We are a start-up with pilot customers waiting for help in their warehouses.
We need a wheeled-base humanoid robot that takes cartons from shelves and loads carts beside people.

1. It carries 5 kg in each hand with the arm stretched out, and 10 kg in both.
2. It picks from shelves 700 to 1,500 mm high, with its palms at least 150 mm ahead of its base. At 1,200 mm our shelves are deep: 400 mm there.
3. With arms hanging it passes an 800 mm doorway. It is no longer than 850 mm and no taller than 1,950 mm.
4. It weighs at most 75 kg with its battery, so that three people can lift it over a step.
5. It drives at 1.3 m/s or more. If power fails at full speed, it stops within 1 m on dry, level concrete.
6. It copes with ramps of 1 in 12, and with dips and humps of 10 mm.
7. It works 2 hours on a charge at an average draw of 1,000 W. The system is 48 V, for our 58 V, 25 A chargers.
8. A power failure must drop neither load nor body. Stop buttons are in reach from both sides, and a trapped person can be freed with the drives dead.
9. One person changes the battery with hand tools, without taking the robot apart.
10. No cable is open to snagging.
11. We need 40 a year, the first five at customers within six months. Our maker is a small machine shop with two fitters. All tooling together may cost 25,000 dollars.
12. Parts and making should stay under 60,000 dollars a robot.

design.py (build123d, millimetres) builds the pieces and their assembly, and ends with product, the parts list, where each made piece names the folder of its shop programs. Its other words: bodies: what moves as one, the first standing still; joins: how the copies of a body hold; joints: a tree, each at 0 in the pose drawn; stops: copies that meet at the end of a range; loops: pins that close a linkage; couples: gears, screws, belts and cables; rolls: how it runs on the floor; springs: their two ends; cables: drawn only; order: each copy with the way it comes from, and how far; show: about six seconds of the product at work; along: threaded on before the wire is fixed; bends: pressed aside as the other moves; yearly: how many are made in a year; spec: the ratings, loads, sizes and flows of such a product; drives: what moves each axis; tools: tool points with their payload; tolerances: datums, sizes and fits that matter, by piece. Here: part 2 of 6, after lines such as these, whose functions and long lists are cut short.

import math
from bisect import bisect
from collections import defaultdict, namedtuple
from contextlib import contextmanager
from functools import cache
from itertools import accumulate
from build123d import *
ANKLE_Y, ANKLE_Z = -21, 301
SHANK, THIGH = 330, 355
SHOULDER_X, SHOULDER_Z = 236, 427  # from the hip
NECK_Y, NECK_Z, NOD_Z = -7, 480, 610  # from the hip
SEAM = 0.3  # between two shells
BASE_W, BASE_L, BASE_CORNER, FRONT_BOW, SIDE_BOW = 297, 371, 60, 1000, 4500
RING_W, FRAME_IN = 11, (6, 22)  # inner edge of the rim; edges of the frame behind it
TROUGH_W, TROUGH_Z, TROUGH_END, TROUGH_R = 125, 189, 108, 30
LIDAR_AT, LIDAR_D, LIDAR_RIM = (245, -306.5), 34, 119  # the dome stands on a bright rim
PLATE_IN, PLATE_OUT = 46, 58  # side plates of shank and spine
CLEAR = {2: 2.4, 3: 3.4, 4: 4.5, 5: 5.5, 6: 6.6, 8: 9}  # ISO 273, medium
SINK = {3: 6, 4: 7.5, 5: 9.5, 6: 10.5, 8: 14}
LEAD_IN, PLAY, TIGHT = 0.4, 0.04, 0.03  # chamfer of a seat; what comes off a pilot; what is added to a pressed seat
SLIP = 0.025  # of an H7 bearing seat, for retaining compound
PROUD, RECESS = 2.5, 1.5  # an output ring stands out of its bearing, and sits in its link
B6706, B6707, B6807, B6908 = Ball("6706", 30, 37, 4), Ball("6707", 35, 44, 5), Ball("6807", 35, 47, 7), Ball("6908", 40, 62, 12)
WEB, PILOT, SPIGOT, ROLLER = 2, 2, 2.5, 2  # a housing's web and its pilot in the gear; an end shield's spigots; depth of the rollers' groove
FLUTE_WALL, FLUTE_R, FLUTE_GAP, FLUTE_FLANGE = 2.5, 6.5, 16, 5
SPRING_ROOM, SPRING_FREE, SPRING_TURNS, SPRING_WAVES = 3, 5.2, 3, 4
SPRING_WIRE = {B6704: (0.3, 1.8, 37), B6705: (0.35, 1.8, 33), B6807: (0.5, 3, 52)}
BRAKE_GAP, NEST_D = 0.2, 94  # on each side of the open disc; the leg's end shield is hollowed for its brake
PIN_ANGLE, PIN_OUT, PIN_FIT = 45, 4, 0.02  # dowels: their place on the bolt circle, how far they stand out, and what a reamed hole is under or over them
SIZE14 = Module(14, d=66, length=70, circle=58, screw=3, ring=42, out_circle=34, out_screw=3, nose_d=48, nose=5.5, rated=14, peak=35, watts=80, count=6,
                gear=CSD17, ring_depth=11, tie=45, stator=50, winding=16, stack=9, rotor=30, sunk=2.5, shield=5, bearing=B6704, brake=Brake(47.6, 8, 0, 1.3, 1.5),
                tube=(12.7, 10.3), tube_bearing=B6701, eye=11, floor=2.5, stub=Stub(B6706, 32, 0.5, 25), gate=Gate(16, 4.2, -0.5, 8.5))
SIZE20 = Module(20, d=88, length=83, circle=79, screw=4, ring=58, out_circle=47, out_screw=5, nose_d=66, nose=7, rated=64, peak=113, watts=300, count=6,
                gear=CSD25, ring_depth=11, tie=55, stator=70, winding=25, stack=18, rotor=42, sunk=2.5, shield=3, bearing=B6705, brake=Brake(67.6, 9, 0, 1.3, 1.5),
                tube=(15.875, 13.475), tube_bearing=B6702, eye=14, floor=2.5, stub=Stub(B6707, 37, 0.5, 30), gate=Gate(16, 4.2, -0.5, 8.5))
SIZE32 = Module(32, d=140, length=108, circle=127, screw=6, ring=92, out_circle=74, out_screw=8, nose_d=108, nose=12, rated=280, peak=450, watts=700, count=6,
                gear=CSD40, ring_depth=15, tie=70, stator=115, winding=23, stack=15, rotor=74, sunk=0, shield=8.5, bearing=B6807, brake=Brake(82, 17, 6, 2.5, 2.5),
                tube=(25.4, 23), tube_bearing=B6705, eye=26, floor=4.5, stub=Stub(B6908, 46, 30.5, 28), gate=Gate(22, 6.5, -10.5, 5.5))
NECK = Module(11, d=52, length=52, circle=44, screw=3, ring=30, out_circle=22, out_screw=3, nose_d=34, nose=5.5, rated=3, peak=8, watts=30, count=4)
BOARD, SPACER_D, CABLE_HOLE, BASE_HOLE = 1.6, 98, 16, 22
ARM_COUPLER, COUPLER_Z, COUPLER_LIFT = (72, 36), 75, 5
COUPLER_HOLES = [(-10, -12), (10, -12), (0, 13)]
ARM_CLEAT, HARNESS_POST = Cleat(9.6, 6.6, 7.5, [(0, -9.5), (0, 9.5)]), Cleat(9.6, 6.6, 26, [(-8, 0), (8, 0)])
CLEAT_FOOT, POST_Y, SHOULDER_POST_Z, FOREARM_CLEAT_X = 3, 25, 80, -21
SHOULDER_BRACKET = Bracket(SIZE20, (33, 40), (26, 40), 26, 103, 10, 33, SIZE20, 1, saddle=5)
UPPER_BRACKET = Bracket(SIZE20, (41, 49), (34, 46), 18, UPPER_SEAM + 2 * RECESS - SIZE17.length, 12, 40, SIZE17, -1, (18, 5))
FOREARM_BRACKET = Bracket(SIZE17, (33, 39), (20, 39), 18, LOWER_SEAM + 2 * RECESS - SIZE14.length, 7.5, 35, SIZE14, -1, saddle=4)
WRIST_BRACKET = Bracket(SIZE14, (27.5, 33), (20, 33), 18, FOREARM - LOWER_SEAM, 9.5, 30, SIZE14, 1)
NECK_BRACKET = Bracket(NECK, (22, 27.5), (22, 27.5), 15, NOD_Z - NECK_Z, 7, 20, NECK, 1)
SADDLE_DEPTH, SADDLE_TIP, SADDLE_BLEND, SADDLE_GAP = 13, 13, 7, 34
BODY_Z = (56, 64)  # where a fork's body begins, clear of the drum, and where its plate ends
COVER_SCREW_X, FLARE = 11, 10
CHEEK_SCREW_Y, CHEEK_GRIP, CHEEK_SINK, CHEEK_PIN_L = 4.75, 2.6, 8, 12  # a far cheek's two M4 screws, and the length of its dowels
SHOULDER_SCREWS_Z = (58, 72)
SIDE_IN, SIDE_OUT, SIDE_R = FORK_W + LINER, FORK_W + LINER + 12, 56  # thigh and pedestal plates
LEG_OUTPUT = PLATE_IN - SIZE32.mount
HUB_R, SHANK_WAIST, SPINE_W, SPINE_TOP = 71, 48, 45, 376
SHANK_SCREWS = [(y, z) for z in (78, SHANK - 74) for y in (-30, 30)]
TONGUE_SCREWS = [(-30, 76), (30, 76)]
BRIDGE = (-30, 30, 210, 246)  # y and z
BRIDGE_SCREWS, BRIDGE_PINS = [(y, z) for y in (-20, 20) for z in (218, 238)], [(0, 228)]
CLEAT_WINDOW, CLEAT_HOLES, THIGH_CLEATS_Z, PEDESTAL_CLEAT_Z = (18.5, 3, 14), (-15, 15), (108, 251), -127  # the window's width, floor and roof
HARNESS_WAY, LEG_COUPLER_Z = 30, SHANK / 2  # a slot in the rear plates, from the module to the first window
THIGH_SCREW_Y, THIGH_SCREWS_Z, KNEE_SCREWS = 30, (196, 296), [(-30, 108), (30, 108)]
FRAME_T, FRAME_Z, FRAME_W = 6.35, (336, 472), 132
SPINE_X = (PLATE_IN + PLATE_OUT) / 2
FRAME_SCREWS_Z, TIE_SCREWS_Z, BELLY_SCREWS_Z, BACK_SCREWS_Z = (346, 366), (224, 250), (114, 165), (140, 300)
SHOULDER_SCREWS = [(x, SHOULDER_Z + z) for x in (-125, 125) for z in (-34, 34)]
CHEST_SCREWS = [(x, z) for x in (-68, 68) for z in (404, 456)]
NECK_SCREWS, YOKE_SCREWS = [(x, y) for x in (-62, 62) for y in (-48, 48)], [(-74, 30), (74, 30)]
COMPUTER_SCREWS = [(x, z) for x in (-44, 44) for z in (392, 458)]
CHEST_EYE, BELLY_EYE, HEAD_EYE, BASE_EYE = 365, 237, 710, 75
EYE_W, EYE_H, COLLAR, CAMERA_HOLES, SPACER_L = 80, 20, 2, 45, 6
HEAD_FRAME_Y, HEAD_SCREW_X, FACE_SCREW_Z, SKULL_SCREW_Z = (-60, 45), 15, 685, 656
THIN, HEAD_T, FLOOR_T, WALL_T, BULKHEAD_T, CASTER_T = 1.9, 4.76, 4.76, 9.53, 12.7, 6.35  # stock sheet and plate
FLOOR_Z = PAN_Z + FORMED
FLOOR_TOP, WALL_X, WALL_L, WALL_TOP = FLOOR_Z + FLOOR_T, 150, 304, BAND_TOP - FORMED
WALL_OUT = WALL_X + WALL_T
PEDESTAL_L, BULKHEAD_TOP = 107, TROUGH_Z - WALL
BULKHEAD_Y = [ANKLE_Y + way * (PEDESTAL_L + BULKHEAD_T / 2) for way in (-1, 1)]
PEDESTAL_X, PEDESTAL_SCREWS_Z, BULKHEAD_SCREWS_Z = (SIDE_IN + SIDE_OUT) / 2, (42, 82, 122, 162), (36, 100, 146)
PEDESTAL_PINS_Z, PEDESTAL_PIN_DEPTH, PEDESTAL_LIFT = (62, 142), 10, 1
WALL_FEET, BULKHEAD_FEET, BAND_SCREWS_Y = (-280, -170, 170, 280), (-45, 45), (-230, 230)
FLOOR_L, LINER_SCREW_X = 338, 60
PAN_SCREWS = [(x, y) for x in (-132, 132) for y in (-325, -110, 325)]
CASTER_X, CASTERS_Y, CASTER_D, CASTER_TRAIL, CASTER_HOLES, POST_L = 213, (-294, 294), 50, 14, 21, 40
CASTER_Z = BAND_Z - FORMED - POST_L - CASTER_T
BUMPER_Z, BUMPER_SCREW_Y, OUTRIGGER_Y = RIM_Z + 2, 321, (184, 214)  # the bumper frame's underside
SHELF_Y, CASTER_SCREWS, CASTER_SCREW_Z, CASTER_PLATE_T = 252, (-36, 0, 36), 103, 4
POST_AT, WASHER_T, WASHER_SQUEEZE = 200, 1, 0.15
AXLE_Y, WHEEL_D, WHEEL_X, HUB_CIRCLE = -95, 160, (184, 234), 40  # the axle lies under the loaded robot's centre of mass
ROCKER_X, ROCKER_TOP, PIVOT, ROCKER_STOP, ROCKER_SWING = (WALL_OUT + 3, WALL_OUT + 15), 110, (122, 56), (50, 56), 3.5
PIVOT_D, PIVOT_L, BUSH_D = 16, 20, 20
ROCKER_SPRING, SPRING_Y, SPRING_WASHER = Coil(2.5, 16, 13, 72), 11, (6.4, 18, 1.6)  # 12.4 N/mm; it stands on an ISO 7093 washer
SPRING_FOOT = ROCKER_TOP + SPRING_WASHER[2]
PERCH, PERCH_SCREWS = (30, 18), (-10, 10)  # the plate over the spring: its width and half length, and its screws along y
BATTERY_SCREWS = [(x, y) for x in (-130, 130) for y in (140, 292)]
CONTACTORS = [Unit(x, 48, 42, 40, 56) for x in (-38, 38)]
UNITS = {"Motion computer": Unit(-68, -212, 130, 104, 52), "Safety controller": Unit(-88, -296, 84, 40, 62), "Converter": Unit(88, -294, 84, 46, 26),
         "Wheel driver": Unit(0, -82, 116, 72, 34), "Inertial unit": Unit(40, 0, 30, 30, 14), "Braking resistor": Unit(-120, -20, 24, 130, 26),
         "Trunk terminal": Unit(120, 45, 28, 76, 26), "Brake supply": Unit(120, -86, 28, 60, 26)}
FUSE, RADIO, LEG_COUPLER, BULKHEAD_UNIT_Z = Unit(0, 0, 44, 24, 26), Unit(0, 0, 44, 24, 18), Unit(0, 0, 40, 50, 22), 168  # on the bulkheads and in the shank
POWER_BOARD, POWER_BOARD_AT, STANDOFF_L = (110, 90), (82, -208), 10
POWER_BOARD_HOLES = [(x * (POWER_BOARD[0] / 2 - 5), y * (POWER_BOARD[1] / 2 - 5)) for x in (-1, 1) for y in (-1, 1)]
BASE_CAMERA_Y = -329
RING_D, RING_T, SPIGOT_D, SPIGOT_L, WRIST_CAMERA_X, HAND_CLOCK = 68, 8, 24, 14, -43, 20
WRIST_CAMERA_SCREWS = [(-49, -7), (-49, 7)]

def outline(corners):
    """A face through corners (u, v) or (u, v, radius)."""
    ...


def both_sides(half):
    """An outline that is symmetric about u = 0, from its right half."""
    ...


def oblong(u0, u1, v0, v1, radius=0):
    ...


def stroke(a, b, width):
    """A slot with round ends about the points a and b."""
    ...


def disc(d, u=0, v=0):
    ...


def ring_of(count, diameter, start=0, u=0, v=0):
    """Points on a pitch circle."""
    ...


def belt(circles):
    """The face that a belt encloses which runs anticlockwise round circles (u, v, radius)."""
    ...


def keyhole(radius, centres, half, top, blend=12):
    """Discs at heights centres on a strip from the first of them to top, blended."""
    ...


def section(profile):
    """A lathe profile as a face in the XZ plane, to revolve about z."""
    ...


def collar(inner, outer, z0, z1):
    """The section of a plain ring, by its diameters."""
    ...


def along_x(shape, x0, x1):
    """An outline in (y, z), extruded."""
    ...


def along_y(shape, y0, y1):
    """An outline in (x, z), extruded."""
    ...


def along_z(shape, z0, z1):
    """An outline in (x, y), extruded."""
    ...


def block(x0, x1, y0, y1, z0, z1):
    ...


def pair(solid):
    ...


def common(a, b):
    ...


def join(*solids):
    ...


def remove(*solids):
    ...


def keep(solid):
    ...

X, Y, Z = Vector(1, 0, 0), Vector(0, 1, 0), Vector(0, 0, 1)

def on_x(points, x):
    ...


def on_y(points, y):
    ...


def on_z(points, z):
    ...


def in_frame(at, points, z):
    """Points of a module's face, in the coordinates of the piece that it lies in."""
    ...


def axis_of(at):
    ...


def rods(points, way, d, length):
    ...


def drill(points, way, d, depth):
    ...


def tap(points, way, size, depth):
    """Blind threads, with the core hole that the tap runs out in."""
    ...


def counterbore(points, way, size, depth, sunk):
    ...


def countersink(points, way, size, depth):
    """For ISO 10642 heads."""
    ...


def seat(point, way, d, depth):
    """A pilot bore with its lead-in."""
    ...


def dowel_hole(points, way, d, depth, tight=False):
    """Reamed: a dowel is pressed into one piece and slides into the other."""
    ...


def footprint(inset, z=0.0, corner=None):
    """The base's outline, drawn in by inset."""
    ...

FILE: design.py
def make_output_seal(m):
    """Its lip is drawn free; the output ring presses it aside."""
    bore, r = m.ring / 2 - 0.2, m.ring / 2 + 2.05
    with BuildPart() as seal:
        revolve(section([(r, -PROUD), (r, -PROUD - 3), (r - 1, -PROUD - 3), (r - 1, -PROUD - 1.2), (bore, -PROUD - 2), (bore, -PROUD - 1), (bore + 1, -PROUD)]), Axis.Z)
    return seal.part


def make_circular_spline(m):
    with BuildPart() as ring:
        bore, pilot = m.gear.cup / 2 + 0.1, m.stator / 2 + 1
        revolve(section([(bore, m.spline_z), (m.d / 2, m.spline_z), (m.d / 2, m.case_z), (pilot, m.case_z, LEAD_IN), (pilot, m.cup_z), (bore, m.cup_z)]), Axis.Z)
        drill(on_z(m.tie_holes, m.case_z), Z, m.screw, m.spline_z - m.case_z)
        dowel_hole(on_z(m.case_pin, m.case_z), Z, m.screw, PIN_OUT + 0.5)
    return ring.part


def make_flexspline(m):
    """A boss on the output ring, a thin diaphragm, and the cup."""
    r, bore, boss, top = m.gear.cup / 2, m.tube[0] / 2 + 1, m.gear.cup / 4 + 2, -m.ring_depth
    with BuildPart() as cup:
        revolve(section([(bore, top), (boss, top), (boss, top - 2), (r, top - 2), (r, m.cup_z), (r - 0.5, m.cup_z), (r - 0.5, top - 2.5), (bore, top - 2.5)]), Axis.Z)
    return cup.part


def make_wave_generator(m):
    # A dished oval cam in a flexible bearing; round here, as the gear's teeth and the cup's screws are left out
    bore, r, under = m.bearing.bore / 2 - 0.5, m.gear.cup / 2 - 0.6, m.hub_z + 0.5
    rim = r - 0.8 * m.gear.teeth
    with BuildPart() as cam:
        revolve(section([(bore, under), (rim, under), (rim, m.cup_z), (r, m.cup_z), (r, m.spline_z), (rim, m.spline_z), (rim, under + 3), (bore + 3, under + 3),
                         (bore + 3, m.spline_z + 2), (bore, m.spline_z + 2)]), Axis.Z)
    return cam.part


def make_stator(m):
    """Lamination stack between its potted end windings."""
    with BuildPart() as stator:
        revolve(section(collar(m.rotor + 1, m.stator - PLAY, m.stack_z, m.stack_z - m.stack)), Axis.Z)
        revolve(section(collar(m.rotor + 3, m.stator - 4, m.stator_z, m.stator_z - m.winding)), Axis.Z)
    return stator.part


def make_rotor(m):
    """A rim with the magnets, on a web and a hub."""
    with BuildPart() as rotor:
        revolve(section(collar(m.bearing.bore + 2, m.rotor, m.stack_z, m.stack_z - m.stack)), Axis.Z)
        if m is not SIZE14:
            revolve(section(collar(m.bearing.bore + 5, 0.88 * m.rotor, m.stack_z - 2.5, m.stack_z - m.stack)), Axis.Z, mode=Mode.SUBTRACT)
        if m.boss_z > m.stack_z - m.stack:  # the rear bearing stands inside its rim
            drill([(0, 0, m.boss_z + 1)], -Z, 0.88 * m.rotor, m.stack)
    return rotor.part


def make_wave_washer(ball):
    """A crest-to-crest wave spring that preloads the rotor's bearings. It is drawn 0.2 higher than its room, and its turns as closed rings"""
    (t, width, _), outer, steps, lap = SPRING_WIRE[ball], ball.outer - 0.6, 12 * SPRING_WAVES, 0.06
    rise = (SPRING_ROOM + 0.2 - t) / SPRING_TURNS - (t - lap) * (1 - 1 / SPRING_TURNS)
    with BuildPart() as washer:
        for turn in range(SPRING_TURNS):
            heights = [turn * (rise + t - lap) + rise * (1 - (-1) ** turn * math.cos(math.tau * k / 12)) / 2 for k in range(steps)]
            rims = [Edge.make_spline([Vector(x, y, z) for (x, y), z in zip(ring_of(steps, d + 0.04 * turn, 3), heights)], periodic=True) for d in (outer - 2 * width, outer)]
            join(Solid.extrude(Face.make_surface_from_curves(*rims), Z * t))
    return washer.part


def head_pilot(m):
    return m.bearing.bore + 14


def disc_d(m):
    return m.brake.d - (12 if m.brake.nest else 15.6)

def make_brake(m):
    """Counter plate, armature and magnet body of a spring-applied brake. It sits in the end shield's recess, the leg's by three lugs, and has one for the encoder's head."""
    bore, r, z, slot = m.bearing.bore / 2 + 2.5, (m.brake.d - PLAY) / 2, m.nest_z, disc_d(m) / 2 + 0.5
    plate, armature = z - m.brake.plate, z - m.brake.plate - m.brake.disc - 2 * BRAKE_GAP
    with BuildPart() as brake:
        revolve(section([(bore, z), (r, z, LEAD_IN), (r, m.encoder_z), (bore, m.encoder_z), (bore, armature), (slot, armature), (slot, plate), (bore, plate)]), Axis.Z)
        seat((0, 0, m.encoder_z), Z, head_pilot(m), PILOT)
        if m.brake.nest:
            lug = common(block(r - 1, m.d, -4.5, 4.5, m.encoder_z, m.brake_z), along_z(disc(m.brake_d - PLAY), m.encoder_z, m.brake_z))
            join(*[lug.rotate(Axis.Z, math.degrees(math.atan2(v, u))) for u, v in m.board_holes])
        else:
            drill(on_z(m.lead_hole, z), -Z, m.lead_hole_d, m.brake.thickness)
        drill(on_z(m.board_holes, z), -Z, CLEAR[m.board_screw], m.brake.thickness)
    return brake.part


def make_brake_disc(m):
    face = m.nest_z - m.brake.plate - BRAKE_GAP
    with BuildPart() as rotor:
        revolve(section(collar(m.bearing.bore, m.bearing.bore + 4, m.nest_z - 0.5, face - 3 * m.brake.disc)), Axis.Z)
        revolve(section(collar(m.bearing.bore, disc_d(m), face, face - m.brake.disc)), Axis.Z)
    return rotor.part


def make_encoder_head(m):
    """Reads both magnet rings; its three posts carry the drive board."""
    bore, pilot, tip = m.bearing.bore / 2 + 5.5, (head_pilot(m) - PLAY) / 2, m.encoder_z + PILOT - 0.2
    with BuildPart() as head:
        revolve(section([(bore, tip), (pilot, tip, LEAD_IN), (pilot, m.encoder_z), (m.brake_d / 2, m.encoder_z), (m.brake_d / 2, m.board_z + 1), (bore, m.board_z + 1)]), Axis.Z)
        join(*rods(on_z(m.board_holes, m.board_z), Z, CLEAR[m.board_screw] + 1.8, 1))
        drill(on_z(m.board_holes, m.board_z), Z, CLEAR[m.board_screw], 5)
        drill(on_z(m.lead_hole, m.board_z), Z, m.lead_hole_d, 5)
    return head.part


def make_encoder_ring(m, output):
    with BuildPart() as ring:
        bottom = m.tail_z - (2 if output else 0)
        revolve(section(collar(m.tube_bearing.bore if output else m.bearing.bore, m.bearing.bore + 10, bottom, bottom + 1.5)), Axis.Z)
    return ring.part


def housing_profile(m):
    pilot, hub, front = (m.stator + 2 - PLAY) / 2, m.bearing.outer / 2 + 2, m.case_z + PILOT
    race, lip = (m.bearing.outer + SLIP) / 2, m.bearing.outer / 2 - 1
    return [(lip, m.hub_z), (hub, m.hub_z, LEAD_IN), (hub, front), (pilot, front, LEAD_IN), (pilot, m.case_z), (m.d / 2, m.case_z, LEAD_IN), (m.d / 2, m.shield_z, LEAD_IN),
            (m.stator / 2, m.shield_z, LEAD_IN), (m.stator / 2, m.stack_z), (m.stator / 2 - 1.5, m.stack_z), (m.stator / 2 - 1.5, m.web_z), (race, m.web_z, LEAD_IN),
            (race, m.hub_z - 1), (lip, m.hub_z - 1)]


def web_groove(m):
    """The room for the stator's front end winding, round the housing's hub: radii, mouth and floor."""
    return m.bearing.outer / 2 + 2, m.stator / 2 - 1.5, m.web_z, m.web_z + m.sunk


def flutes(m):
    """One between each two tie screws, clear of the pins: the radius of its centre line, and the angles of its ends."""
    holes = sorted(round(math.degrees(math.atan2(v, u))) % 360 for u, v in m.tie_holes + m.case_pin + m.shield_pin)
    return [(m.stator / 2 + FLUTE_WALL + FLUTE_R, a + FLUTE_GAP, b - FLUTE_GAP) for a, b in zip(holes, holes[1:] + [holes[0] + 360]) if b - a > 2 * FLUTE_GAP]


def make_motor_housing(m):
    """Holds the stator against a shoulder, and in its hub the front bearing against a lip. In an arm the winding reaches into its web, and flutes lighten its wall."""
    length = m.case_z - m.shield_z
    with BuildPart() as housing:
        revolve(section(housing_profile(m)), Axis.Z)
        if m.sunk:
            inner, outer, mouth, floor = web_groove(m)
            revolve(section(collar(2 * inner, 2 * outer, mouth, floor)), Axis.Z, mode=Mode.SUBTRACT)
            with BuildSketch(Plane.XY.offset(m.shield_z)):
                for radius, start, end in flutes(m):
                    SlotArc(Edge.make_circle(radius, start_angle=start, end_angle=end), 2 * FLUTE_R)
            extrude(amount=length - FLUTE_FLANGE, dir=Z, mode=Mode.SUBTRACT)
        drill(on_z(m.tie_holes, m.case_z), -Z, CLEAR[m.screw], length)
        dowel_hole(on_z(m.case_pin, m.case_z), -Z, m.screw, length, tight=True)
        dowel_hole(on_z(m.shield_pin, m.case_z), -Z, m.screw, length)
    return housing.part


def winding_groove(m):
    """The room for the stator's end winding, between the end shield's hub and its spigot: radii, top and floor."""
    return m.bearing.outer / 2 + (2 if m is SIZE32 else 1.5), m.stator / 2 - 1.4, m.shield_z + SPIGOT, m.shield_z


def shield_profile(m):
    pilot, race, lip = (m.stator - PLAY) / 2, (m.bearing.outer + SLIP) / 2, m.bearing.outer / 2 - SPRING_WIRE[m.bearing][1] - 0.5
    (hub, _, front, _), rear = winding_groove(m), m.brake_z - SPIGOT
    nest = [(NEST_D / 2, m.brake_z, LEAD_IN), (NEST_D / 2, m.nest_z)] if m.brake.nest else []
    return [(race, m.boss_z, LEAD_IN), (hub, m.boss_z, min(LEAD_IN, (m.boss_z - front) / 2)), (hub, front), (pilot, front, LEAD_IN), (pilot, m.shield_z), (m.d / 2, m.shield_z, LEAD_IN), (m.d / 2, m.brake_z, LEAD_IN), (pilot, m.brake_z),
            (pilot, rear, LEAD_IN), (m.brake_d / 2, rear, LEAD_IN), (m.brake_d / 2, m.brake_z), *nest, (lip, m.nest_z), (lip, m.nest_z + 1), (race, m.nest_z + 1)]


def make_end_shield(m):
    """Its spigots centre it in the housing, and cover and brake on it. Its hub reaches into the stator; the rear bearing slides in it, against the wave washer."""
    inner, outer, top, floor = winding_groove(m)
    with BuildPart() as shield:
        revolve(section(shield_profile(m)), Axis.Z)
        revolve(section(collar(2 * inner, 2 * outer, floor, top)), Axis.Z, mode=Mode.SUBTRACT)
        drill(on_z(m.tie_holes, m.shield_z), -Z, CLEAR[m.screw], m.shield)
        dowel_hole(on_z(m.shield_pin, m.shield_z), -Z, m.screw, m.shield, tight=True)
        drill(on_z(m.board_holes, m.brake_z), Z, m.board_screw, m.shield)
        drill(on_z(m.lead_hole, m.brake_z), Z, m.lead_hole_d + 1, m.shield)
    return shield.part


def shaft_seats(m):
    """Radius and ends of the three ground seats: the wave generator's, and those of the front and the rear bearing (k5)."""
    b, shoulder = m.bearing.bore / 2, m.hub_z + 0.5
    return (b - 0.5 + TIGHT / 2, m.spline_z + 2, shoulder), (b + 0.005, shoulder, m.web_z), (b + 0.005, m.boss_z, m.rear_z - 1.5)


def shaft_profile(m, stock=0.0):
    """stock is left on the seats for grinding. The tail is bored for the cable tube's bearing."""
    b, pocket, floor = m.bearing.bore / 2, (m.tube_bearing.outer + SLIP) / 2, m.tail_z + m.tube_bearing.width
    (nose, front, _), (race, z0, z1), (_, z2, z3) = [(r + stock, *ends) for r, *ends in shaft_seats(m)]
    bore, middle, tail = m.tube_bearing.outer / 2 - 0.75, b + 1 - PLAY / 2, b - PLAY / 2
    collar_z = min(m.stack_z + 1.5, m.web_z - 0.5)  # the rotor's collar keeps off the front bearing's seal
    return [(bore, front), (nose, front, 0.3 + stock), (nose, z0), (race, z0, 0.15 + stock), (race, z1), (middle, z1), (middle, collar_z), (b + 2, collar_z), (b + 2, m.stack_z),
            (middle, m.stack_z), (middle, z2, 0.3), (race, z2), (race, z3 + 3 * stock), (tail, z3), (tail, m.tail_z, 0.3), (pocket, m.tail_z, 0.3), (pocket, floor), (bore, floor)]


def make_rotor_shaft(m):
    """Wave generator and bearings are pressed on; rotor, brake hub and encoder ring are bonded."""
    with BuildPart() as shaft:
        revolve(section(shaft_profile(m)), Axis.Z)
    return shaft.part


def tube_profile(m):
    (outer, inner), (rear, front) = m.tube, m.tube_ends
    race, shoulder = (m.tube_bearing.bore - SLIP) / 2, m.tail_z + m.tube_bearing.width
    return [(inner / 2, front), (outer / 2, front), (outer / 2, shoulder), (race, shoulder), (race, rear, 0.3), (inner / 2, rear)]


def make_cable_tube(m):
    """Its turned seat runs in a sealed bearing in the rotor shaft, which centres the output encoder's ring beside it and keeps the gear's grease from the brake."""
    with BuildPart() as tube:
        revolve(section(tube_profile(m)), Axis.Z)
    return tube.part


def cover_profile(m):
    r, rear, (ball, shoulder, _, port) = (m.d - PLAY) / 2, -m.length, m.stub
    bore = (m.stator + (1.5 * PLAY if m is SIZE32 else 0)) / 2  # the leg's wide spigot gets more play
    race, end = (ball.bore - SLIP) / 2, m.stub_z - ball.width
    return [(bore, m.brake_z, LEAD_IN), (r, m.brake_z, LEAD_IN), (r, rear, LEAD_IN), (shoulder / 2, rear), (shoulder / 2, m.stub_z), (race, m.stub_z), (race, end, LEAD_IN),
            (port / 2, end, 1), (port / 2, rear + m.floor), (bore, rear + m.floor)]


def gate_outline(m):
    """In (y, z)."""
    width, radius, low, high = m.gate
    return oblong(-width / 2, width / 2, low - m.length, high - m.length, radius)


def make_rear_cover(m):
    """Closes brake, encoder and board, and carries a fork's far bearing on a hollow stub. Its gate lays the board's socket open, and lets the harness through with its plugs on."""
    with BuildPart() as cover:
        revolve(section(cover_profile(m)), Axis.Z)
        counterbore(on_z(m.tie_holes, -m.length), Z, m.screw, m.length, m.length + m.tie_z)
        tap(on_z(m.rear_holes, -m.length), Z, m.screw, 2.5 * m.screw)
        dowel_hole(on_z(m.case_pin, -m.length), Z, m.screw, m.pin_depth, tight=True)
        dowel_hole(on_z(m.shield_pin, m.brake_z), -Z, m.screw, PIN_OUT + 0.5)
        remove(along_x(gate_outline(m), -m.d, 0))
    return cover.part


def make_drive_board(m):
    """Parts on the upper face, which looks to the rear cover."""
    with BuildPart() as board:
        with BuildSketch():
            Circle((m.stator - 1) / 2)
            Circle(m.eye / 2, mode=Mode.SUBTRACT)
            with Locations([(u, -v) for u, v in m.board_holes]):
                Circle(m.board_screw / 2 + 0.1, mode=Mode.SUBTRACT)
            with Locations([(u, -v) for u, v in m.lead_hole]):
                Circle(m.lead_hole_d / 2, mode=Mode.SUBTRACT)
        extrude(amount=BOARD)
    return board.part


def make_neck_actuator():
    with BuildPart() as case:
        m = NECK
        revolve(section([(m.ring / 2 + 0.1, -PROUD), ((m.nose_d - PLAY) / 2, -PROUD, LEAD_IN), ((m.nose_d - PLAY) / 2, m.mount), (m.d / 2, m.mount, 1), (m.d / 2, -m.length, 2),
                         (5, -m.length), (5, -14.1), (m.ring / 2 + 0.1, -14.1)]), Axis.Z)
        drill(on_z(m.mount_holes, m.mount), -Z, m.screw, 8)
    return case.part


def make_neck_output():
    with BuildPart() as flange:
        revolve(section([(5, 0), ((NECK.ring - PLAY) / 2, 0, LEAD_IN), ((NECK.ring - PLAY) / 2, -14), (5, -14)]), Axis.Z)
        drill(on_z(NECK.out_holes, 0), -Z, NECK.out_screw, 8)
    return flange.part


# ================================================================ link frames
def on_hinge(x, turn=0):
    """A module's frame when its axis is a link's x. A turn of -90 points its gate along the link's z."""
    return Plane((x, 0, 0), x_dir=Y, z_dir=X).location * Rot(Z=turn)


def on_base(b, on_output):
    """The frame of the twist module at a bracket's base. A case stands with its gate toward the bracket's plate."""
    return Pos(Z=b.reach - RECESS) * (Rot(X=180) * Rot(Z=90) if on_output else Pos(Z=b.twist.length) * Rot(Z=180))


def mount_seat(m, case):
    """Takes a module by its nose, in a plate as thick as the nose is long; case is the module's frame."""
    way = axis_of(case)
    seat(case.position + way * m.mount, way, m.nose_d, m.nose)
    counterbore(in_frame(case, m.mount_holes, -PROUD), -way, m.screw, m.nose, m.screw + 0.4)
    if m.gear:
        dowel_hole(in_frame(case, m.case_pin, m.mount), way, m.screw, m.nose)


def output_seat(m, out, thickness):
    """Takes a module's output ring in a shallow pilot; out is the ring's frame. In an arm the link holds the pin; the leg's stands in its spacer."""
    way = axis_of(out)
    seat(out.position - way * RECESS, way, m.ring, RECESS)
    drill(in_frame(out, m.out_holes, 0), way, CLEAR[m.out_screw], thickness - RECESS)
    if m.gear:
        dowel_hole(in_frame(out, m.out_pin, 0), way, m.screw, thickness - RECESS, tight=m is not SIZE32)


def rear_seat(m, case, thickness, port):
    """Takes a module's rear cover in a shallow pilot."""
    way = -axis_of(case)
    seat(case.position + way * (m.length - RECESS), way, m.d, RECESS)
    drill([case.position + way * m.length], way, port, thickness - RECESS)
    drill(in_frame(case, m.rear_holes, -m.length), way, CLEAR[m.screw], thickness - RECESS)
    dowel_hole(in_frame(case, m.case_pin, -m.length), way, m.screw, thickness - RECESS)


def cover_screws(b):
    """Where an arm link's two half shells sit on its base."""
    return [Vector(x, b.back * b.radius, b.reach - b.base + 3) for x in (COVER_SCREW_X, -COVER_SCREW_X)]


def cheek_faces(b):
    """A fork's far cheek, from x to x: it is as thick as the bearing on the module's stub."""
    inner = b.plate[0] + RECESS + b.hinge.stub_z
    return inner, inner - b.hinge.stub.bearing.width


def far_cheek_outline(b, more=0.0):
    half = b.cheek[0]
    return belt([(0, 0, b.hinge.ring / 2 + 3 + more), (half - 3, b.reach - 3, 3 + more), (3 - half, b.reach - 3, 3 + more)])


def cheek_screws(b):
    return [(way * CHEEK_SCREW_Y, b.reach - b.base / 2 - 0.5) for way in (-1, 1)]


def cheek_pins(b):
    """Two dowels locate a far cheek and carry its moment; the screws between them only hold it on."""
    half, size = b.cheek
    return [(math.copysign(half - size / 2 - 2, y), z) for y, z in cheek_screws(b)]


def cheek_pin_depth(b):
    return CHEEK_PIN_L - b.hinge.stub.bearing.width + 0.5


# The harness's cleats and the coupler board, in the frames of their links.
SHOULDER_POST = Plane((SHOULDER_BRACKET.body[0], 0, SHOULDER_POST_Z), x_dir=Z, z_dir=-X).location
UPPER_POSTS = [Plane((0, way * POST_Y, UPPER_BRACKET.reach - UPPER_BRACKET.base), x_dir=X, z_dir=-Z).location for way in (1, -1)]
FOREARM_CLEAT = Plane((FOREARM_CLEAT_X, 0, FOREARM_BRACKET.reach - FOREARM_BRACKET.base), x_dir=X, z_dir=-Z).location
COUPLER_AT = Plane((UPPER_BRACKET.body[0] - COUPLER_LIFT, 0, COUPLER_Z), x_dir=Y, z_dir=-X).location
SHOULDER_SHELL_SCREWS = [Vector(33, -SHOULDER_BRACKET.neck, z) for z in SHOULDER_SCREWS_Z]
FAIRING_SCREWS = [Vector(33, SHOULDER_BRACKET.neck, z) for z in (50, 65)]
FAIRING_FLOOR = 6
YAW_OUT = on_base(NECK_BRACKET, True) * Rot(Z=-45)


def bracket_base(b, on_output):
    """The round foot across the link, with a flat for the covers' bosses, a land for a fork's far cheek, and the fillets to the body."""
    (inner, outer), under, round_part = b.body, b.reach - b.base, [(0, 0, b.radius)]
    land = [(cheek_faces(b)[0] + 2, way * (b.cheek[0] - 2), 2) for way in (1, -1)] + round_part if b.cheek else round_part
    corners = [(outer, -b.neck, 0), (outer, b.neck, 0), (14, b.radius - 3, 3), (-14, b.radius - 3, 3), *([(0, 0, b.radius)] if b is UPPER_BRACKET else []), *land]
    foot = belt(corners) if b.back > 0 else belt(corners).mirror(Plane.XZ)
    flare = both_sides([(b.neck, under - FLARE), (b.neck, under, FLARE), (b.neck + FLARE + 1, under), (b.neck + FLARE + 1, b.reach)])
    join(along_z(foot, under, b.reach), common(along_z(foot, 0, b.reach), along_x(flare, inner, outer)))
    if on_output:
        output_seat(b.twist, YAW_OUT if b is NECK_BRACKET else on_base(b, True), b.base)
        drill([(0, 0, b.reach)], -Z, CABLE_HOLE if b is NECK_BRACKET else BASE_HOLE, b.base)
    else:
        rear_seat(b.twist, on_base(b, False), b.base, b.twist.stub.d + 2)


def make_drum_bracket(b, on_output):
    """An L that holds a hinge module by its nose, and stands on an output or carries the next module. Its body is a cradle that follows the module.
    At shoulder and elbow the cradle runs on as a saddle, which takes a moment across the hinge round the ring to three screws."""
    m, (inner, outer), under = b.hinge, b.plate, b.reach - b.base
    with BuildPart() as bracket:
        if b.saddle:
            with BuildSketch(Plane.YZ.offset(outer)):
                add(keyhole(m.d / 2 + b.saddle, [0], b.neck, under, SADDLE_BLEND))
                add(belt([(0, 0, m.d / 2), (0, b.reach, m.d / 2)]), mode=Mode.INTERSECT)
            extrude(amount=outer - inner + SADDLE_DEPTH, dir=-X)
            remove(along_x(disc(m.d + 1), 0, inner), block(0, inner, -m.d, m.d, -m.d, SADDLE_TIP))
            remove(block(0, b.body[0], -m.d, m.d, m.d / 2 + b.saddle, b.reach), block(0, b.body[0], -SADDLE_GAP / 2, SADDLE_GAP / 2, 0, b.reach))
        else:
            extrude(Plane.YZ.offset(inner) * keyhole(m.d / 2, [0], b.neck, under), outer - inner, dir=X)
        if b is WRIST_BRACKET:
            join(block(b.body[0], inner, -b.neck, b.neck, 0, under).cut(along_x(disc(m.d + 1), 0, outer)))
        bracket_base(b, on_output)
        mount_seat(m, on_hinge(outer + PROUD, 0 if b is NECK_BRACKET else -90))
        if b is SHOULDER_BRACKET:
            tap(SHOULDER_SHELL_SCREWS, Y, 3, 7)
            counterbore([point - Y * 2 * b.neck for point in FAIRING_SCREWS], Y, 3, 2 * b.neck, 2 * b.neck - FAIRING_FLOOR)
            drill(in_frame(SHOULDER_POST, HARNESS_POST.holes, 0), X, 3, b.body[1] - b.body[0])
        elif b is not NECK_BRACKET:
            tap(cover_screws(b), -b.back * Y, 3, 6.5)
        if b is FOREARM_BRACKET:
            drill(in_frame(FOREARM_CLEAT, ARM_CLEAT.holes, 0), Z, 3, b.base)
    return bracket.part


def make_fork_bracket(b, on_output):
    """One cheek of a fork, screwed to a hinge module's output, and the base that joins it to the far cheek."""
    m, (inner, outer), under, stepped = b.hinge, b.plate, b.reach - b.base, b.body != b.plate
    with BuildPart() as bracket:
        extrude(Plane.YZ.offset(inner) * keyhole(m.ring / 2 + 3, [0], b.neck, BODY_Z[1] if stepped else under), outer - inner, dir=X)
        if stepped:
            join(block(*b.body, -b.neck, b.neck, BODY_Z[0], under))
        bracket_base(b, on_output)
        output_seat(m, on_hinge(inner + RECESS), outer - inner)
        tap(on_x(cheek_screws(b), cheek_faces(b)[0]), X, 4, 9)
        dowel_hole(on_x(cheek_pins(b), cheek_faces(b)[0]), X, b.cheek[1], cheek_pin_depth(b), tight=True)
        tap(cover_screws(b), -b.back * Y, 3, 6.5)
        if b is UPPER_BRACKET:
            drill(in_frame(COUPLER_AT, COUPLER_HOLES, -COUPLER_LIFT), X, 3, outer - b.body[0])
            drill([point for post in UPPER_POSTS for point in in_frame(post, HARNESS_POST.holes, 0)], Z, 3, b.base)
    return bracket.part


def make_far_cheek(b):
    """Closes a fork: it carries the bearing on the module's stub, so that a moment across the hinge only pushes one cheek and pulls the other."""
    m, ball, size, (inner, outer) = b.hinge, b.hinge.stub.bearing, b.cheek[1], cheek_faces(b)
    with BuildPart() as cheek:
        extrude(Plane.YZ.offset(outer) * far_cheek_outline(b), inner - outer, dir=X)
        seat((inner, 0, 0), -X, ball.outer + SLIP, ball.width)
        remove(along_x(oblong(-m.gate.width / 2, m.gate.width / 2, ball.outer / 2 + 4, min(b.reach - b.base - 2, 80), m.gate.radius), outer, inner))  # the harness comes in here
        drill(on_x(cheek_screws(b), outer), X, CLEAR[4], ball.width)
        drill(on_x(cheek_screws(b), outer), X, CHEEK_SINK, ball.width - CHEEK_GRIP)
        dowel_hole(on_x(cheek_pins(b), outer), X, size, ball.width, tight=True)
    return cheek.part


RING_OUT = Pos(Z=RECESS) * Rot(Z=90)


def make_wrist_ring():
    """The tool flange: a spigot for the hand's neck, and a tab for the wrist camera."""
    m = SIZE14
    with BuildPart() as ring:
        extrude(belt([(0, 0, RING_D / 2), (-49, 7, 7), (-49, -7, 7)]), RING_T, dir=Z)
        revolve(section([(0, RING_T), ((SPIGOT_D - PLAY) / 2, RING_T), ((SPIGOT_D - PLAY) / 2, RING_T + SPIGOT_L, LEAD_IN), (0, RING_T + SPIGOT_L)]), Axis.Z)
        seat((0, 0, 0), Z, m.ring, RECESS)
        counterbore(in_frame(RING_OUT, m.out_holes, RING_T - RECESS), -Z, m.out_screw, RING_T, 3.5)
        dowel_hole(in_frame(RING_OUT, m.out_pin, 0), Z, m.screw, RING_T - RECESS, tight=True)
        drill([(0, 0, 0)], Z, 10, RING_T + SPIGOT_L)
        counterbore(on_z(WRIST_CAMERA_SCREWS, 0), Z, 3, RING_T, 3.4)
        remove(along_z(stroke((0, 0), (-26, 0), 5), 0, 5.5))  # way of the camera's cable
        drill([(-26, 0, 0)], Z, 5, RING_T)
        drill([(0, -SPIGOT_D, RING_T + 8)], Y, 3, 2 * SPIGOT_D)
    return ring.part


LEG_OUT, LEG_CASE, KNEE_CASE = on_hinge(LEG_OUTPUT), on_hinge(LEG_OUTPUT, -90), Pos(Z=SHANK) * on_hinge(LEG_OUTPUT, 90)


def module_seats(drive, cases):
    """In a side plate of shank or spine: the leg module's nose; or its rear cover, with a way for the harness from its gate."""
    m = SIZE32
    for case in cases:
        if drive:
            mount_seat(m, case)
        else:
            rear_seat(m, case, PLATE_OUT - PLATE_IN, m.nose_d - 4)
            drill(in_frame(case, m.rear_holes, -LEG_OUTPUT - PLATE_OUT), X, SINK[m.screw], m.screw + 0.4)
            remove(case * block(0, -100, -HARNESS_WAY / 2, HARNESS_WAY / 2, -LEG_OUTPUT - PLATE_OUT, -LEG_OUTPUT - PLATE_IN))


def make_shank_plate(drive):
    side = 1 if drive else -1
    with BuildPart() as plate:
        extrude(Plane.YZ.offset(side * PLATE_IN) * keyhole(HUB_R + 1, [0, SHANK], SHANK_WAIST, SHANK, 30), PLATE_OUT - PLATE_IN, dir=side * X)
        module_seats(drive, (LEG_CASE, KNEE_CASE))
        for z0, z1 in ((88, 160), (170, 244)):
            remove(along_x(oblong(-34, 34, z0, z1, 14), -PLATE_OUT, PLATE_OUT))
        drill(on_x(SHANK_SCREWS + ([] if drive else [(y, LEG_COUPLER_Z) for y, _ in unit_ears(LEG_COUPLER)]), -PLATE_OUT), X, 4, 2 * PLATE_OUT)
    return plate.part


def make_spine_plate(drive):
    side = 1 if drive else -1
    with BuildPart() as plate:
        extrude(Plane.YZ.offset(side * PLATE_IN) * keyhole(HUB_R + 1, [0], SPINE_W, SPINE_TOP, 30), PLATE_OUT - PLATE_IN, dir=side * X)
        module_seats(drive, (LEG_CASE,))
        for z0, z1 in ((88, 174), (184, 268), (278, 362)):
            remove(along_x(oblong(-29, 29, z0, z1, 14), -PLATE_OUT, PLATE_OUT))
        drill(on_x(TONGUE_SCREWS, -PLATE_OUT), X, 4, 2 * PLATE_OUT)
        for way, covers in ((-1, BELLY_SCREWS_Z), (1, BACK_SCREWS_Z)):
            tap([(side * SPINE_X, way * SPINE_W, z) for z in FRAME_SCREWS_Z + TIE_SCREWS_Z], -way * Y, 5, 11.5)
            tap([(side * SPINE_X, way * SPINE_W, z) for z in covers], -way * Y, 4, 9)
    return plate.part


def cheek_seats(drive, heights):
    """In a side plate of thigh or pedestal: the output spacer, or the far bearing."""
    for z in heights:
        if drive:
            output_seat(SIZE32, Pos(Z=z) * on_hinge(SIDE_IN + RECESS), SIDE_OUT - SIDE_IN)
            drill([(SIDE_IN, 0, z)], X, 52, SIDE_OUT - SIDE_IN)
        else:
            seat((-SIDE_IN, 0, z), -X, B6908.outer + SLIP, SIDE_OUT - SIDE_IN)


def make_thigh_plate(drive):
    side = 1 if drive else -1
    with BuildPart() as plate:
        extrude(Plane.YZ.offset(side * SIDE_IN) * belt([(0, 0, SIDE_R), (0, THIGH, SIDE_R)]), SIDE_OUT - SIDE_IN, dir=side * X)
        cheek_seats(drive, (0, THIGH))
        for window in (oblong(-42, 42, 54, 98, 14), oblong(-42, 42, 118, 186, 14), oblong(-20, 20, 256, 302, 12)):
            remove(along_x(window, -SIDE_OUT, SIDE_OUT))
        drill(on_x(BRIDGE_SCREWS, -SIDE_OUT), X, CLEAR[6], 2 * SIDE_OUT)
        drill(on_x(BRIDGE_PINS, -SIDE_OUT), X, 8.02, 2 * SIDE_OUT)
        drill(on_x(KNEE_SCREWS + [(y, z) for y in (-THIGH_SCREW_Y, THIGH_SCREW_Y) for z in THIGH_SCREWS_Z], -SIDE_OUT), X, 4, 2 * SIDE_OUT)
        if drive:
            drill(on_x([(y, z) for y in CLEAT_HOLES for z in THIGH_CLEATS_Z], SIDE_OUT), -X, 3, SIDE_OUT)
    return plate.part

def make_thigh_bridge():
    y0, y1, z0, z1 = BRIDGE
    with BuildPart() as bridge:
        join(block(-SIDE_IN, SIDE_IN, y0, y1, z0, z1))
        remove(along_z(oblong(-56, 56, y0 + 5, y1 - 5, 10), z0 + 4, z1))
        for side in (1, -1):
            tap(on_x(BRIDGE_SCREWS, side * SIDE_IN), -side * X, 6, 14.5)
            drill(on_x(BRIDGE_PINS, side * SIDE_IN), -side * X, 7.98, 12)
    return bridge.part


SPACER_LENGTH = SIDE_IN + RECESS - LEG_OUTPUT


def spacer_profile():
    r, pilot = SIZE32.ring / 2, (SIZE32.ring - PLAY) / 2
    return [(r, -RECESS, LEAD_IN), (SPACER_D / 2, -RECESS, LEAD_IN), (SPACER_D / 2, 3, LEAD_IN), (pilot, 3), (pilot, SPACER_LENGTH, LEAD_IN), (29, SPACER_LENGTH), (29, 0), (r, 0)]


def make_output_spacer():
    with BuildPart() as spacer:
        revolve(section(spacer_profile()), Axis.Z)
        drill(on_z(SIZE32.out_holes, 0), Z, CLEAR[8], SPACER_LENGTH)
        dowel_hole(on_z(SIZE32.out_pin, 0), Z, SIZE32.screw, SPACER_LENGTH, tight=True)
    return spacer.part


CHEEK_SCREWS = [(-62, -92), (62, -92)]


def make_pedestal_plate(drive):
    """Its origin is on the ankle's axis."""
    side, foot, sill = 1 if drive else -1, FLOOR_TOP + PEDESTAL_LIFT - ANKLE_Z, TROUGH_Z - 8 - ANKLE_Z
    shape = both_sides([(PEDESTAL_L, foot), (PEDESTAL_L, sill, 6), (80, sill, 12), (SIDE_R - 7, SIDE_R, SIDE_R - 1)])
    with BuildPart() as plate:
        extrude(Plane.YZ.offset(side * SIDE_IN) * outline(shape), SIDE_OUT - SIDE_IN, dir=side * X)
        cheek_seats(drive, (0,))
        for window in (oblong(-80, -7, foot + 16, sill - 16, 16), oblong(7, 80, foot + 16, sill - 16, 16), oblong(-46, 46, sill + 2, -62, 16)):
            remove(along_x(window, -SIDE_OUT, SIDE_OUT))
        drill(on_x(CHEEK_SCREWS, -SIDE_OUT), X, 4, 2 * SIDE_OUT)
        if drive:
            drill(on_x([(y, PEDESTAL_CLEAT_Z) for y in CLEAT_HOLES], SIDE_OUT), -X, 3, SIDE_OUT)
        for way in (1, -1):
            tap([(side * PEDESTAL_X, way * PEDESTAL_L, z - ANKLE_Z) for z in PEDESTAL_SCREWS_Z], -way * Y, 6, 14)
            if drive:
                dowel_hole([(PEDESTAL_X, way * PEDESTAL_L, z - ANKLE_Z) for z in PEDESTAL_PINS_Z], -way * Y, 6, PEDESTAL_PIN_DEPTH, tight=True)
    return plate.part


def camera_holes(z):
    return [(-CAMERA_HOLES / 2, z), (CAMERA_HOLES / 2, z)]


def make_chest_frame():
    """Front and rear are the same piece; drawn as the rear one."""
    (z0, z1), y0, y1 = FRAME_Z, SPINE_W, SPINE_W + FRAME_T
    with BuildPart() as frame:
        join(along_y(both_sides([(62, z0, 6), (FRAME_W, 388, 6), (FRAME_W, 464), (FRAME_W - 14, z1)]), y0, y1))
        for window in (oblong(-34, 34, 382, 458, 12), oblong(80, 116, 398, 456, 10), oblong(-116, -80, 398, 456, 10)):
            remove(along_y(window, y0, y1))
        drill(on_y([(x, z) for x in (-SPINE_X, SPINE_X) for z in FRAME_SCREWS_Z], y0), Y, CLEAR[5], FRAME_T)
        drill(on_y(SHOULDER_SCREWS, y0), Y, CLEAR[5], FRAME_T)
        drill(on_y(camera_holes(CHEST_EYE), y0), Y, CLEAR[3], FRAME_T)
        drill(on_y(CHEST_SCREWS + COMPUTER_SCREWS, y0), Y, 4, FRAME_T)
        tap(on_z([p for p in NECK_SCREWS if p[1] > 0], z1), -Z, 3, 7)
    return frame.part


def make_spine_tie():
    with BuildPart() as tie:
        join(along_y(oblong(-PLATE_OUT, PLATE_OUT, BELLY_EYE - 20, BELLY_EYE + 20, 4), SPINE_W, SPINE_W + FRAME_T))
        drill(on_y([(x, z) for x in (-SPINE_X, SPINE_X) for z in TIE_SCREWS_Z], SPINE_W), Y, CLEAR[5], FRAME_T)
        drill(on_y(camera_holes(BELLY_EYE), SPINE_W), Y, CLEAR[3], FRAME_T)
        drill([(0, SPINE_W, BELLY_EYE)], Y, CABLE_HOLE, FRAME_T)
    return tie.part


def make_shoulder_plate():
    """Thicker at its four corners, where the frame's screws go in. Its origin is on the shoulder's pitch axis, in the robot's middle."""
    inner, lugs, gap = FRAME_W - SIZE20.nose, FRAME_W - 14, 28
    with BuildPart() as plate:
        join(along_x(oblong(-SPINE_W, SPINE_W, -SPINE_W, SPINE_W, 5), lugs, FRAME_W))
        remove(along_x(disc(SIZE20.d + 1), lugs, inner), block(lugs, inner, -gap, gap, -60, 60), block(lugs, inner, -60, 60, -gap, gap))
        mount_seat(SIZE20, on_hinge(FRAME_W + PROUD))
        for way in (1, -1):
            tap([(x, way * SPINE_W, z - SHOULDER_Z) for x, z in SHOULDER_SCREWS if x > 0], -way * Y, 5, 11)
    return plate.part


def make_neck_plate():
    z0, z1 = FRAME_Z[1], FRAME_Z[1] + NECK.nose
    with BuildPart() as plate:
        join(along_z(oblong(-82, 82, -SPINE_W - 8, SPINE_W + 8, 8), z0, z1))
        seat((0, NECK_Y, z0), Z, NECK.nose_d, NECK.nose)
        counterbore(on_z(ring_of(4, NECK.circle, 0, 0, NECK_Y), z1), -Z, 3, NECK.nose, 3.4)
        drill(on_z(NECK_SCREWS, z0), Z, CLEAR[3], NECK.nose)
        drill(on_z(YOKE_SCREWS, z0), Z, 4, NECK.nose)
    return plate.part


HEAD_FRAME_X, HEAD_FLANGE_END, HEAD_BEND = NECK_BRACKET.plate[0] - NECK.mount, -26, 7.5
HEAD_FLANGES = ((674, 726), (646, 668))  # heights of the front and the rear flange


def head_cheek():
    """The flat middle of the head frame, in (y, z), between its bends."""
    r, (front, rear), ((f0, f1), (r0, r1)) = HEAD_BEND + HEAD_T, HEAD_FRAME_Y, HEAD_FLANGES
    return [(NECK_Y - 17, NOD_Z - 17, 12), (NECK_Y + 17, NOD_Z - 17, 12), (NECK_Y + 17, r0, 4), (rear - r, r0), (rear - r, r1), (rear - 18, r1, 4), (front + 24, f1, 4),
            (front + r, f1), (front + r, f0), (front + 18, f0, 4), (NECK_Y - 17, r0, 6)]


def make_head_frame():
    """Sheet: a cheek on the pitch output, with a flange for face and camera and one for the skull."""
    x0, t, (front, rear) = HEAD_FRAME_X, HEAD_T, HEAD_FRAME_Y
    with BuildPart() as frame:
        join(along_x(head_cheek(), x0, x0 + t))
        for y, way, (z0, z1) in zip(HEAD_FRAME_Y, (1, -1), HEAD_FLANGES):
            join(along_z([(x0 + t, y + way * 3 * t), (x0 + t, y, HEAD_BEND + t), (HEAD_FLANGE_END, y), (HEAD_FLANGE_END, y + way * t), (x0, y + way * t, HEAD_BEND), (x0, y + way * 3 * t)], z0, z1))
        drill(on_x(ring_of(4, NECK.out_circle, 0, NECK_Y, NOD_Z), x0), X, CLEAR[3], t)
        drill(on_y([(x, z) for x in (-HEAD_SCREW_X, HEAD_SCREW_X) for z in (FACE_SCREW_Z, HEAD_EYE)], front), Y, CLEAR[3], t)
        drill(on_y([(x, SKULL_SCREW_Z) for x in (-HEAD_SCREW_X, HEAD_SCREW_X)], rear), -Y, 3, t)
    return frame.part


# ================================================================ chassis
def both(points):
    """Points, each also mirrored in x."""
    return [(side * x, y) for x, y in points for side in (1, -1)]


def unit_ears(unit):
    return [(unit.x + way * (unit.length / 2 + 5), unit.y) for way in (-1, 1)]


WALL_MID = WALL_X + WALL_T / 2
FLOOR_SCREWS = both([(WALL_MID, y) for y in WALL_FEET]) + [(x, BULKHEAD_Y[1]) for x in BULKHEAD_FEET]
FRONT_FEET, FLOAT_D = [(x, BULKHEAD_Y[0]) for x in BULKHEAD_FEET], CLEAR[6]  # the front bulkhead's M5 screws have room to follow the pedestal
POWER_BOARD_POSTS = [(POWER_BOARD_AT[0] + x, POWER_BOARD_AT[1] + y) for x, y in POWER_BOARD_HOLES]
CAMERA_FOOT = both([(18, BASE_CAMERA_Y + 20)])
CAMERA_ANGLE = (30, 28, BASE_EYE + 10)  # half width, foot and top
POSTS = both([(CASTER_X, way * POST_AT) for way in (-1, 1)])
LIDARS = [LIDAR_AT, (-LIDAR_AT[0], -LIDAR_AT[1])]
BAND_SCREWS = both([(WALL_MID, y) for y in BAND_SCREWS_Y])
BUMPER_SCREWS = both([(WALL_MID, way * BUMPER_SCREW_Y) for way in (1, -1)])
OUTRIGGER_PINS = [(way * sum(OUTRIGGER_Y) / 2, BUMPER_Z - 4) for way in (-1, 1)]


def make_floor_plate():
    ears = [ear for unit in [*UNITS.values(), *CONTACTORS] for ear in unit_ears(unit)]
    with BuildPart() as floor:
        join(along_z(oblong(-WALL_OUT - 2, WALL_OUT + 2, -FLOOR_L, FLOOR_L, 6), FLOOR_Z, FLOOR_TOP))
        for window in (oblong(-108, 108, 116, 310, 20), oblong(-112, -24, -252, -168, 14), oblong(48, 116, -238, -172, 14), oblong(-44, 44, -108, -52, 14),
                       oblong(98, 138, -60, 4, 14), oblong(-138, -90, 0, 76, 14), oblong(-76, 6, -36, 22, 14), oblong(-116, -60, -318, -274, 14), oblong(60, 116, -318, -270, 14)):
            remove(along_z(window, FLOOR_Z, FLOOR_TOP))
        countersink(on_z(FLOOR_SCREWS, FLOOR_Z), Z, 5, FLOOR_T)
        drill(on_z(FRONT_FEET, FLOOR_Z), Z, FLOAT_D, FLOOR_T)
        drill(on_z(PAN_SCREWS, FLOOR_Z), Z, 3, FLOOR_T)
        drill(on_z(BATTERY_SCREWS + CAMERA_FOOT + ears, FLOOR_Z), Z, 4, FLOOR_T)
        countersink(on_z(POWER_BOARD_POSTS, FLOOR_Z), Z, 3, FLOOR_T)
    return floor.part


def make_side_wall():
    """Left and right are the same piece; drawn as the left one. The feet at its ends carry the bumper frame."""
    with BuildPart() as wall:
        join(along_x(both_sides([(FLOOR_L, FLOOR_TOP, 3), (FLOOR_L, BUMPER_Z, 3), (WALL_L, BUMPER_Z), (WALL_L, WALL_TOP, 3)]), WALL_X, WALL_OUT))
        for y0, y1, z0, z1 in ((-292, -212, 44, 90), (-204, -150, 56, 152), (-292, -214, 116, 150), (-118, 34, 46, 150), (44, 78, 80, 150), (106, 204, 82, 152), (214, 292, 116, 150), (212, 292, 44, 90)):
            remove(along_x(oblong(y0, y1, z0, z1, 10), WALL_X, WALL_OUT))
        for side, x in ((1, WALL_X), (-1, WALL_OUT)):
            countersink(on_x([(BULKHEAD_Y[1], z) for z in BULKHEAD_SCREWS_Z], x), side * X, 5, WALL_T)
        drill(on_x([(BULKHEAD_Y[0], z) for z in BULKHEAD_SCREWS_Z], WALL_X), X, FLOAT_D, WALL_T)
        drill(on_x([(y + way * SHELF_Y, CASTER_SCREW_Z) for way in (-1, 1) for y in CASTER_SCREWS], WALL_X), X, 6, WALL_T)
        drill([(WALL_MID, SPRING_Y + y, WALL_TOP) for y in PERCH_SCREWS], -Z, 5, 20)
        drill(on_x([PIVOT], WALL_X), X, 12.2, WALL_T)
        dowel_hole(on_x([ROCKER_STOP, *OUTRIGGER_PINS], WALL_X), X, 8, WALL_T, tight=True)
        tap([(WALL_MID, y, FLOOR_TOP) for y in WALL_FEET], Z, 5, 12.5)
        tap([(WALL_MID, way * BUMPER_SCREW_Y, BUMPER_Z) for way in (1, -1)], -Z, 5, 12.5)
        tap([(WALL_MID, y, WALL_TOP) for y in BAND_SCREWS_Y], -Z, 4, 10)
    return wall.part


def make_bulkhead():
    """Its origin is in the middle of its thickness."""
    half = BULKHEAD_T / 2
    with BuildPart() as bulkhead:
        join(along_y(both_sides([(WALL_X, FLOOR_TOP), (WALL_X, WALL_TOP - 2), (112, WALL_TOP - 2, 8), (98, BULKHEAD_TOP, 4)]), -half, half))
        for window in (oblong(-70, 70, 46, 160, 18), oblong(98, 132, 44, 146, 12), oblong(-132, -98, 44, 146, 12)):
            remove(along_y(window, -half, half))
        drill(on_y(both([(PEDESTAL_X, z) for z in PEDESTAL_SCREWS_Z]), -half), Y, CLEAR[6], BULKHEAD_T)
        dowel_hole(on_y([(PEDESTAL_X, z) for z in PEDESTAL_PINS_Z], -half), Y, 6, BULKHEAD_T)
        drill(on_y([(x, BULKHEAD_UNIT_Z) for x, _ in unit_ears(FUSE)], -half), Y, 4, BULKHEAD_T)
        for side in (1, -1):
            tap([(side * WALL_X, 0, z) for z in BULKHEAD_SCREWS_Z], -side * X, 5, 12)
        tap([(x, 0, FLOOR_TOP) for x in BULKHEAD_FEET], Z, 5, 12.5)
        tap([(x, 0, BULKHEAD_TOP) for x in (-LINER_SCREW_X, LINER_SCREW_X)], -Z, 4, 9)
    return bulkhead.part


CASTER_PLATE = [(x, y) for x in (-CASTER_HOLES, CASTER_HOLES) for y in (-CASTER_HOLES, CASTER_HOLES)]
LIDAR_HOLES = [(-7, 9), (7, -9)]
CASTER_BEND, CASTER_TOP, CASTER_SHELF = 10, 116, (46, 70, 12)


def make_caster_bridge():
    """Bent plate, the same at all four corners; its origin is on the floor, in line with the casters' swivels."""
    x0, t, (tip, half, corner) = WALL_OUT - CASTER_X, CASTER_T, CASTER_SHELF
    with BuildPart() as bridge:
        join(along_y([(x0, CASTER_TOP), (x0, CASTER_Z, CASTER_BEND + t), (tip, CASTER_Z), (tip, CASTER_Z + t), (x0 + t, CASTER_Z + t, CASTER_BEND), (x0 + t, CASTER_TOP)], -half, half))
        keep(along_z([(x0, -half), (tip, -half, corner), (tip, half, corner), (x0, half)], 0, CASTER_TOP))
        drill(on_x([(y, CASTER_SCREW_Z) for y in CASTER_SCREWS], x0), X, CLEAR[6], t)
        for way in (1, -1):
            drill(on_z([(x, y + way * (CASTERS_Y[0] + SHELF_Y)) for x, y in CASTER_PLATE], CASTER_Z), Z, 5, t)
            drill([(0, way * (SHELF_Y - POST_AT), CASTER_Z)], Z, CLEAR[4], t)
        countersink(on_z([(LIDAR_AT[0] - CASTER_X + x, LIDAR_AT[1] + SHELF_Y + y) for x, y in LIDAR_HOLES], CASTER_Z), Z, 3, t)
    return bridge.part


def make_bumper_frame():
    """Stands behind the rim all round. It is screwed on the walls' feet, and four outriggers take a knock from the side to the walls."""
    outer, inner = (Face(footprint(inset)) for inset in FRAME_IN)
    pads = [oblong(x0, x1, way * y0, way * y1) for way in (-1, 1) for x0, x1, y0, y1 in ((140, 178, WALL_L + SEAM, BASE_L), (WALL_OUT + SEAM, BASE_W, *OUTRIGGER_Y))]
    room = along_z(inner, BUMPER_Z, BUMPER_Z + FLOOR_T).cut(*[solid for pad in pads for solid in pair(along_z(pad, 0, CASTER_Z))])
    with BuildPart() as frame:
        join(along_z(outer, BUMPER_Z, BUMPER_Z + FLOOR_T))
        remove(room, *rods(on_z(both([(CASTER_X, y) for y in CASTERS_Y]), 0), Z, 66, CASTER_Z))
        drill(on_z(BUMPER_SCREWS, BUMPER_Z), Z, CLEAR[5], FLOOR_T)
    return frame.part


def make_caster_plate():
    with BuildPart() as plate:
        join(along_z(oblong(-28, 28, -28, 28, 6), CASTER_Z - CASTER_PLATE_T, CASTER_Z))
        revolve(section(collar(0, 36, CASTER_Z - 8, CASTER_Z - CASTER_PLATE_T)), Axis.Z)
        drill(on_z(CASTER_PLATE, CASTER_Z), -Z, CLEAR[5], CASTER_PLATE_T)
    return plate.part


def make_caster_fork():
    r = CASTER_D / 2
    with BuildPart() as fork:
        revolve(section(collar(0, 38, CASTER_Z - 14, CASTER_Z - 8.1)), Axis.Z)
        for x in (-15.5, 12.5):
            join(along_x([(-12, CASTER_Z - 11), (CASTER_TRAIL - 7, r - 8, 5), (CASTER_TRAIL + 9, r - 8, 5), (12, CASTER_Z - 11)], x, x + 3))
        join(*rods([(-15.5, CASTER_TRAIL, r)], X, 7.9, 31))
    return fork.part


def make_caster_wheel():
    with BuildPart() as wheel:
        revolve(section([(4, -12.3), (CASTER_D / 2, -12.3, 3), (CASTER_D / 2, 12.3, 3), (4, 12.3)]), Axis.Z)
    return wheel.part


HUB_HOLES = ring_of(4, HUB_CIRCLE, 45)
STOP_TRAVEL = (PIVOT[0] - ROCKER_STOP[0]) * math.sin(math.radians(ROCKER_SWING))
ROCKER_MID = sum(ROCKER_X) / 2


def make_rocker(side):
    """A leading arm, so that braking loads its wheel and driving off eases it. Its origin is in the middle of its thickness."""
    half, axle, (y, z) = (ROCKER_X[1] - ROCKER_X[0]) / 2, WHEEL_D / 2, PIVOT
    shape = [(AXLE_Y - 30, axle - 30, 26), (ROCKER_STOP[0], z - 18, 100), (y + 18, z - 18, 17), (y + 18, z + 18, 17), (SPRING_Y + 22, ROCKER_TOP, 30), (AXLE_Y - 30, ROCKER_TOP, 26)]
    hub = [(u + AXLE_Y, v + axle) for u, v in HUB_HOLES]
    with BuildPart() as rocker:
        join(along_x(shape, -half, half))
        seat((-side * half, *PIVOT), side * X, BUSH_D, 2 * half)
        remove(along_x(stroke((ROCKER_STOP[0], ROCKER_STOP[1] - STOP_TRAVEL + 0.5), (ROCKER_STOP[0], ROCKER_STOP[1] + STOP_TRAVEL - 0.5), 9), -half, half))
        remove(along_x(oblong(AXLE_Y + 34, SPRING_Y - 12, 58, ROCKER_TOP - 12, 12), -half, half))
        drill([(-half, AXLE_Y, axle)], X, 22, 2 * half)
        drill(on_x(hub, -half), X, CLEAR[6], 2 * half)
        drill(on_x(hub, -side * half), side * X, SINK[6], 6.4)
        tap([(0, SPRING_Y, ROCKER_TOP)], -Z, 6, 12.5)
    return rocker.part


def make_rocker_spring():
    """At its fitted length. A screw's head centres each end."""
    with BuildPart() as spring:
        revolve(section(collar(ROCKER_SPRING.outer - 2 * ROCKER_SPRING.wire, ROCKER_SPRING.outer, 0, WALL_TOP - SPRING_FOOT)), Axis.Z)
    return spring.part


def make_spring_perch():
    """Lies on the side wall, and its screws draw it down on the spring; left and right are the same piece. Its origin is on the spring's axis."""
    (width, half), x0 = PERCH, WALL_X - ROCKER_MID
    with BuildPart() as perch:
        join(along_z(oblong(x0, x0 + width, -half, half, 4), 0, CASTER_T))
        drill(on_z([(WALL_MID - ROCKER_MID, y) for y in PERCH_SCREWS], 0), Z, CLEAR[5], CASTER_T)
        drill([(0, 0, 0)], Z, 6, CASTER_T)
    return perch.part


def make_rocker_bush():
    bore, r = PIVOT_D / 2 + 0.03, BUSH_D / 2 + TIGHT
    with BuildPart() as bush:
        revolve(section([(bore, 0.1), (13, 0.1), (13, 3), (r, 3), (r, PIVOT_L, LEAD_IN), (bore, PIVOT_L)]), Axis.Z)
    return bush.part


def make_shoulder_screw():
    """ISO 7379, 16 x 20 with an M12 thread; the shoulder stands on z = 0."""
    r, under = PIVOT_D / 2, PIVOT_L + 0.1
    with BuildPart() as screw:
        revolve(section([(0, -18.4), (6, -18.4, 1), (6, 0), (r, 0), (r, under), (12, under), (12, under + 11, 1), (0, under + 11)]), Axis.Z)
        with BuildSketch(Plane.XY.offset(under + 11)):
            RegularPolygon(4, 6, major_radius=False)
        extrude(amount=-6, mode=Mode.SUBTRACT)
    return screw.part
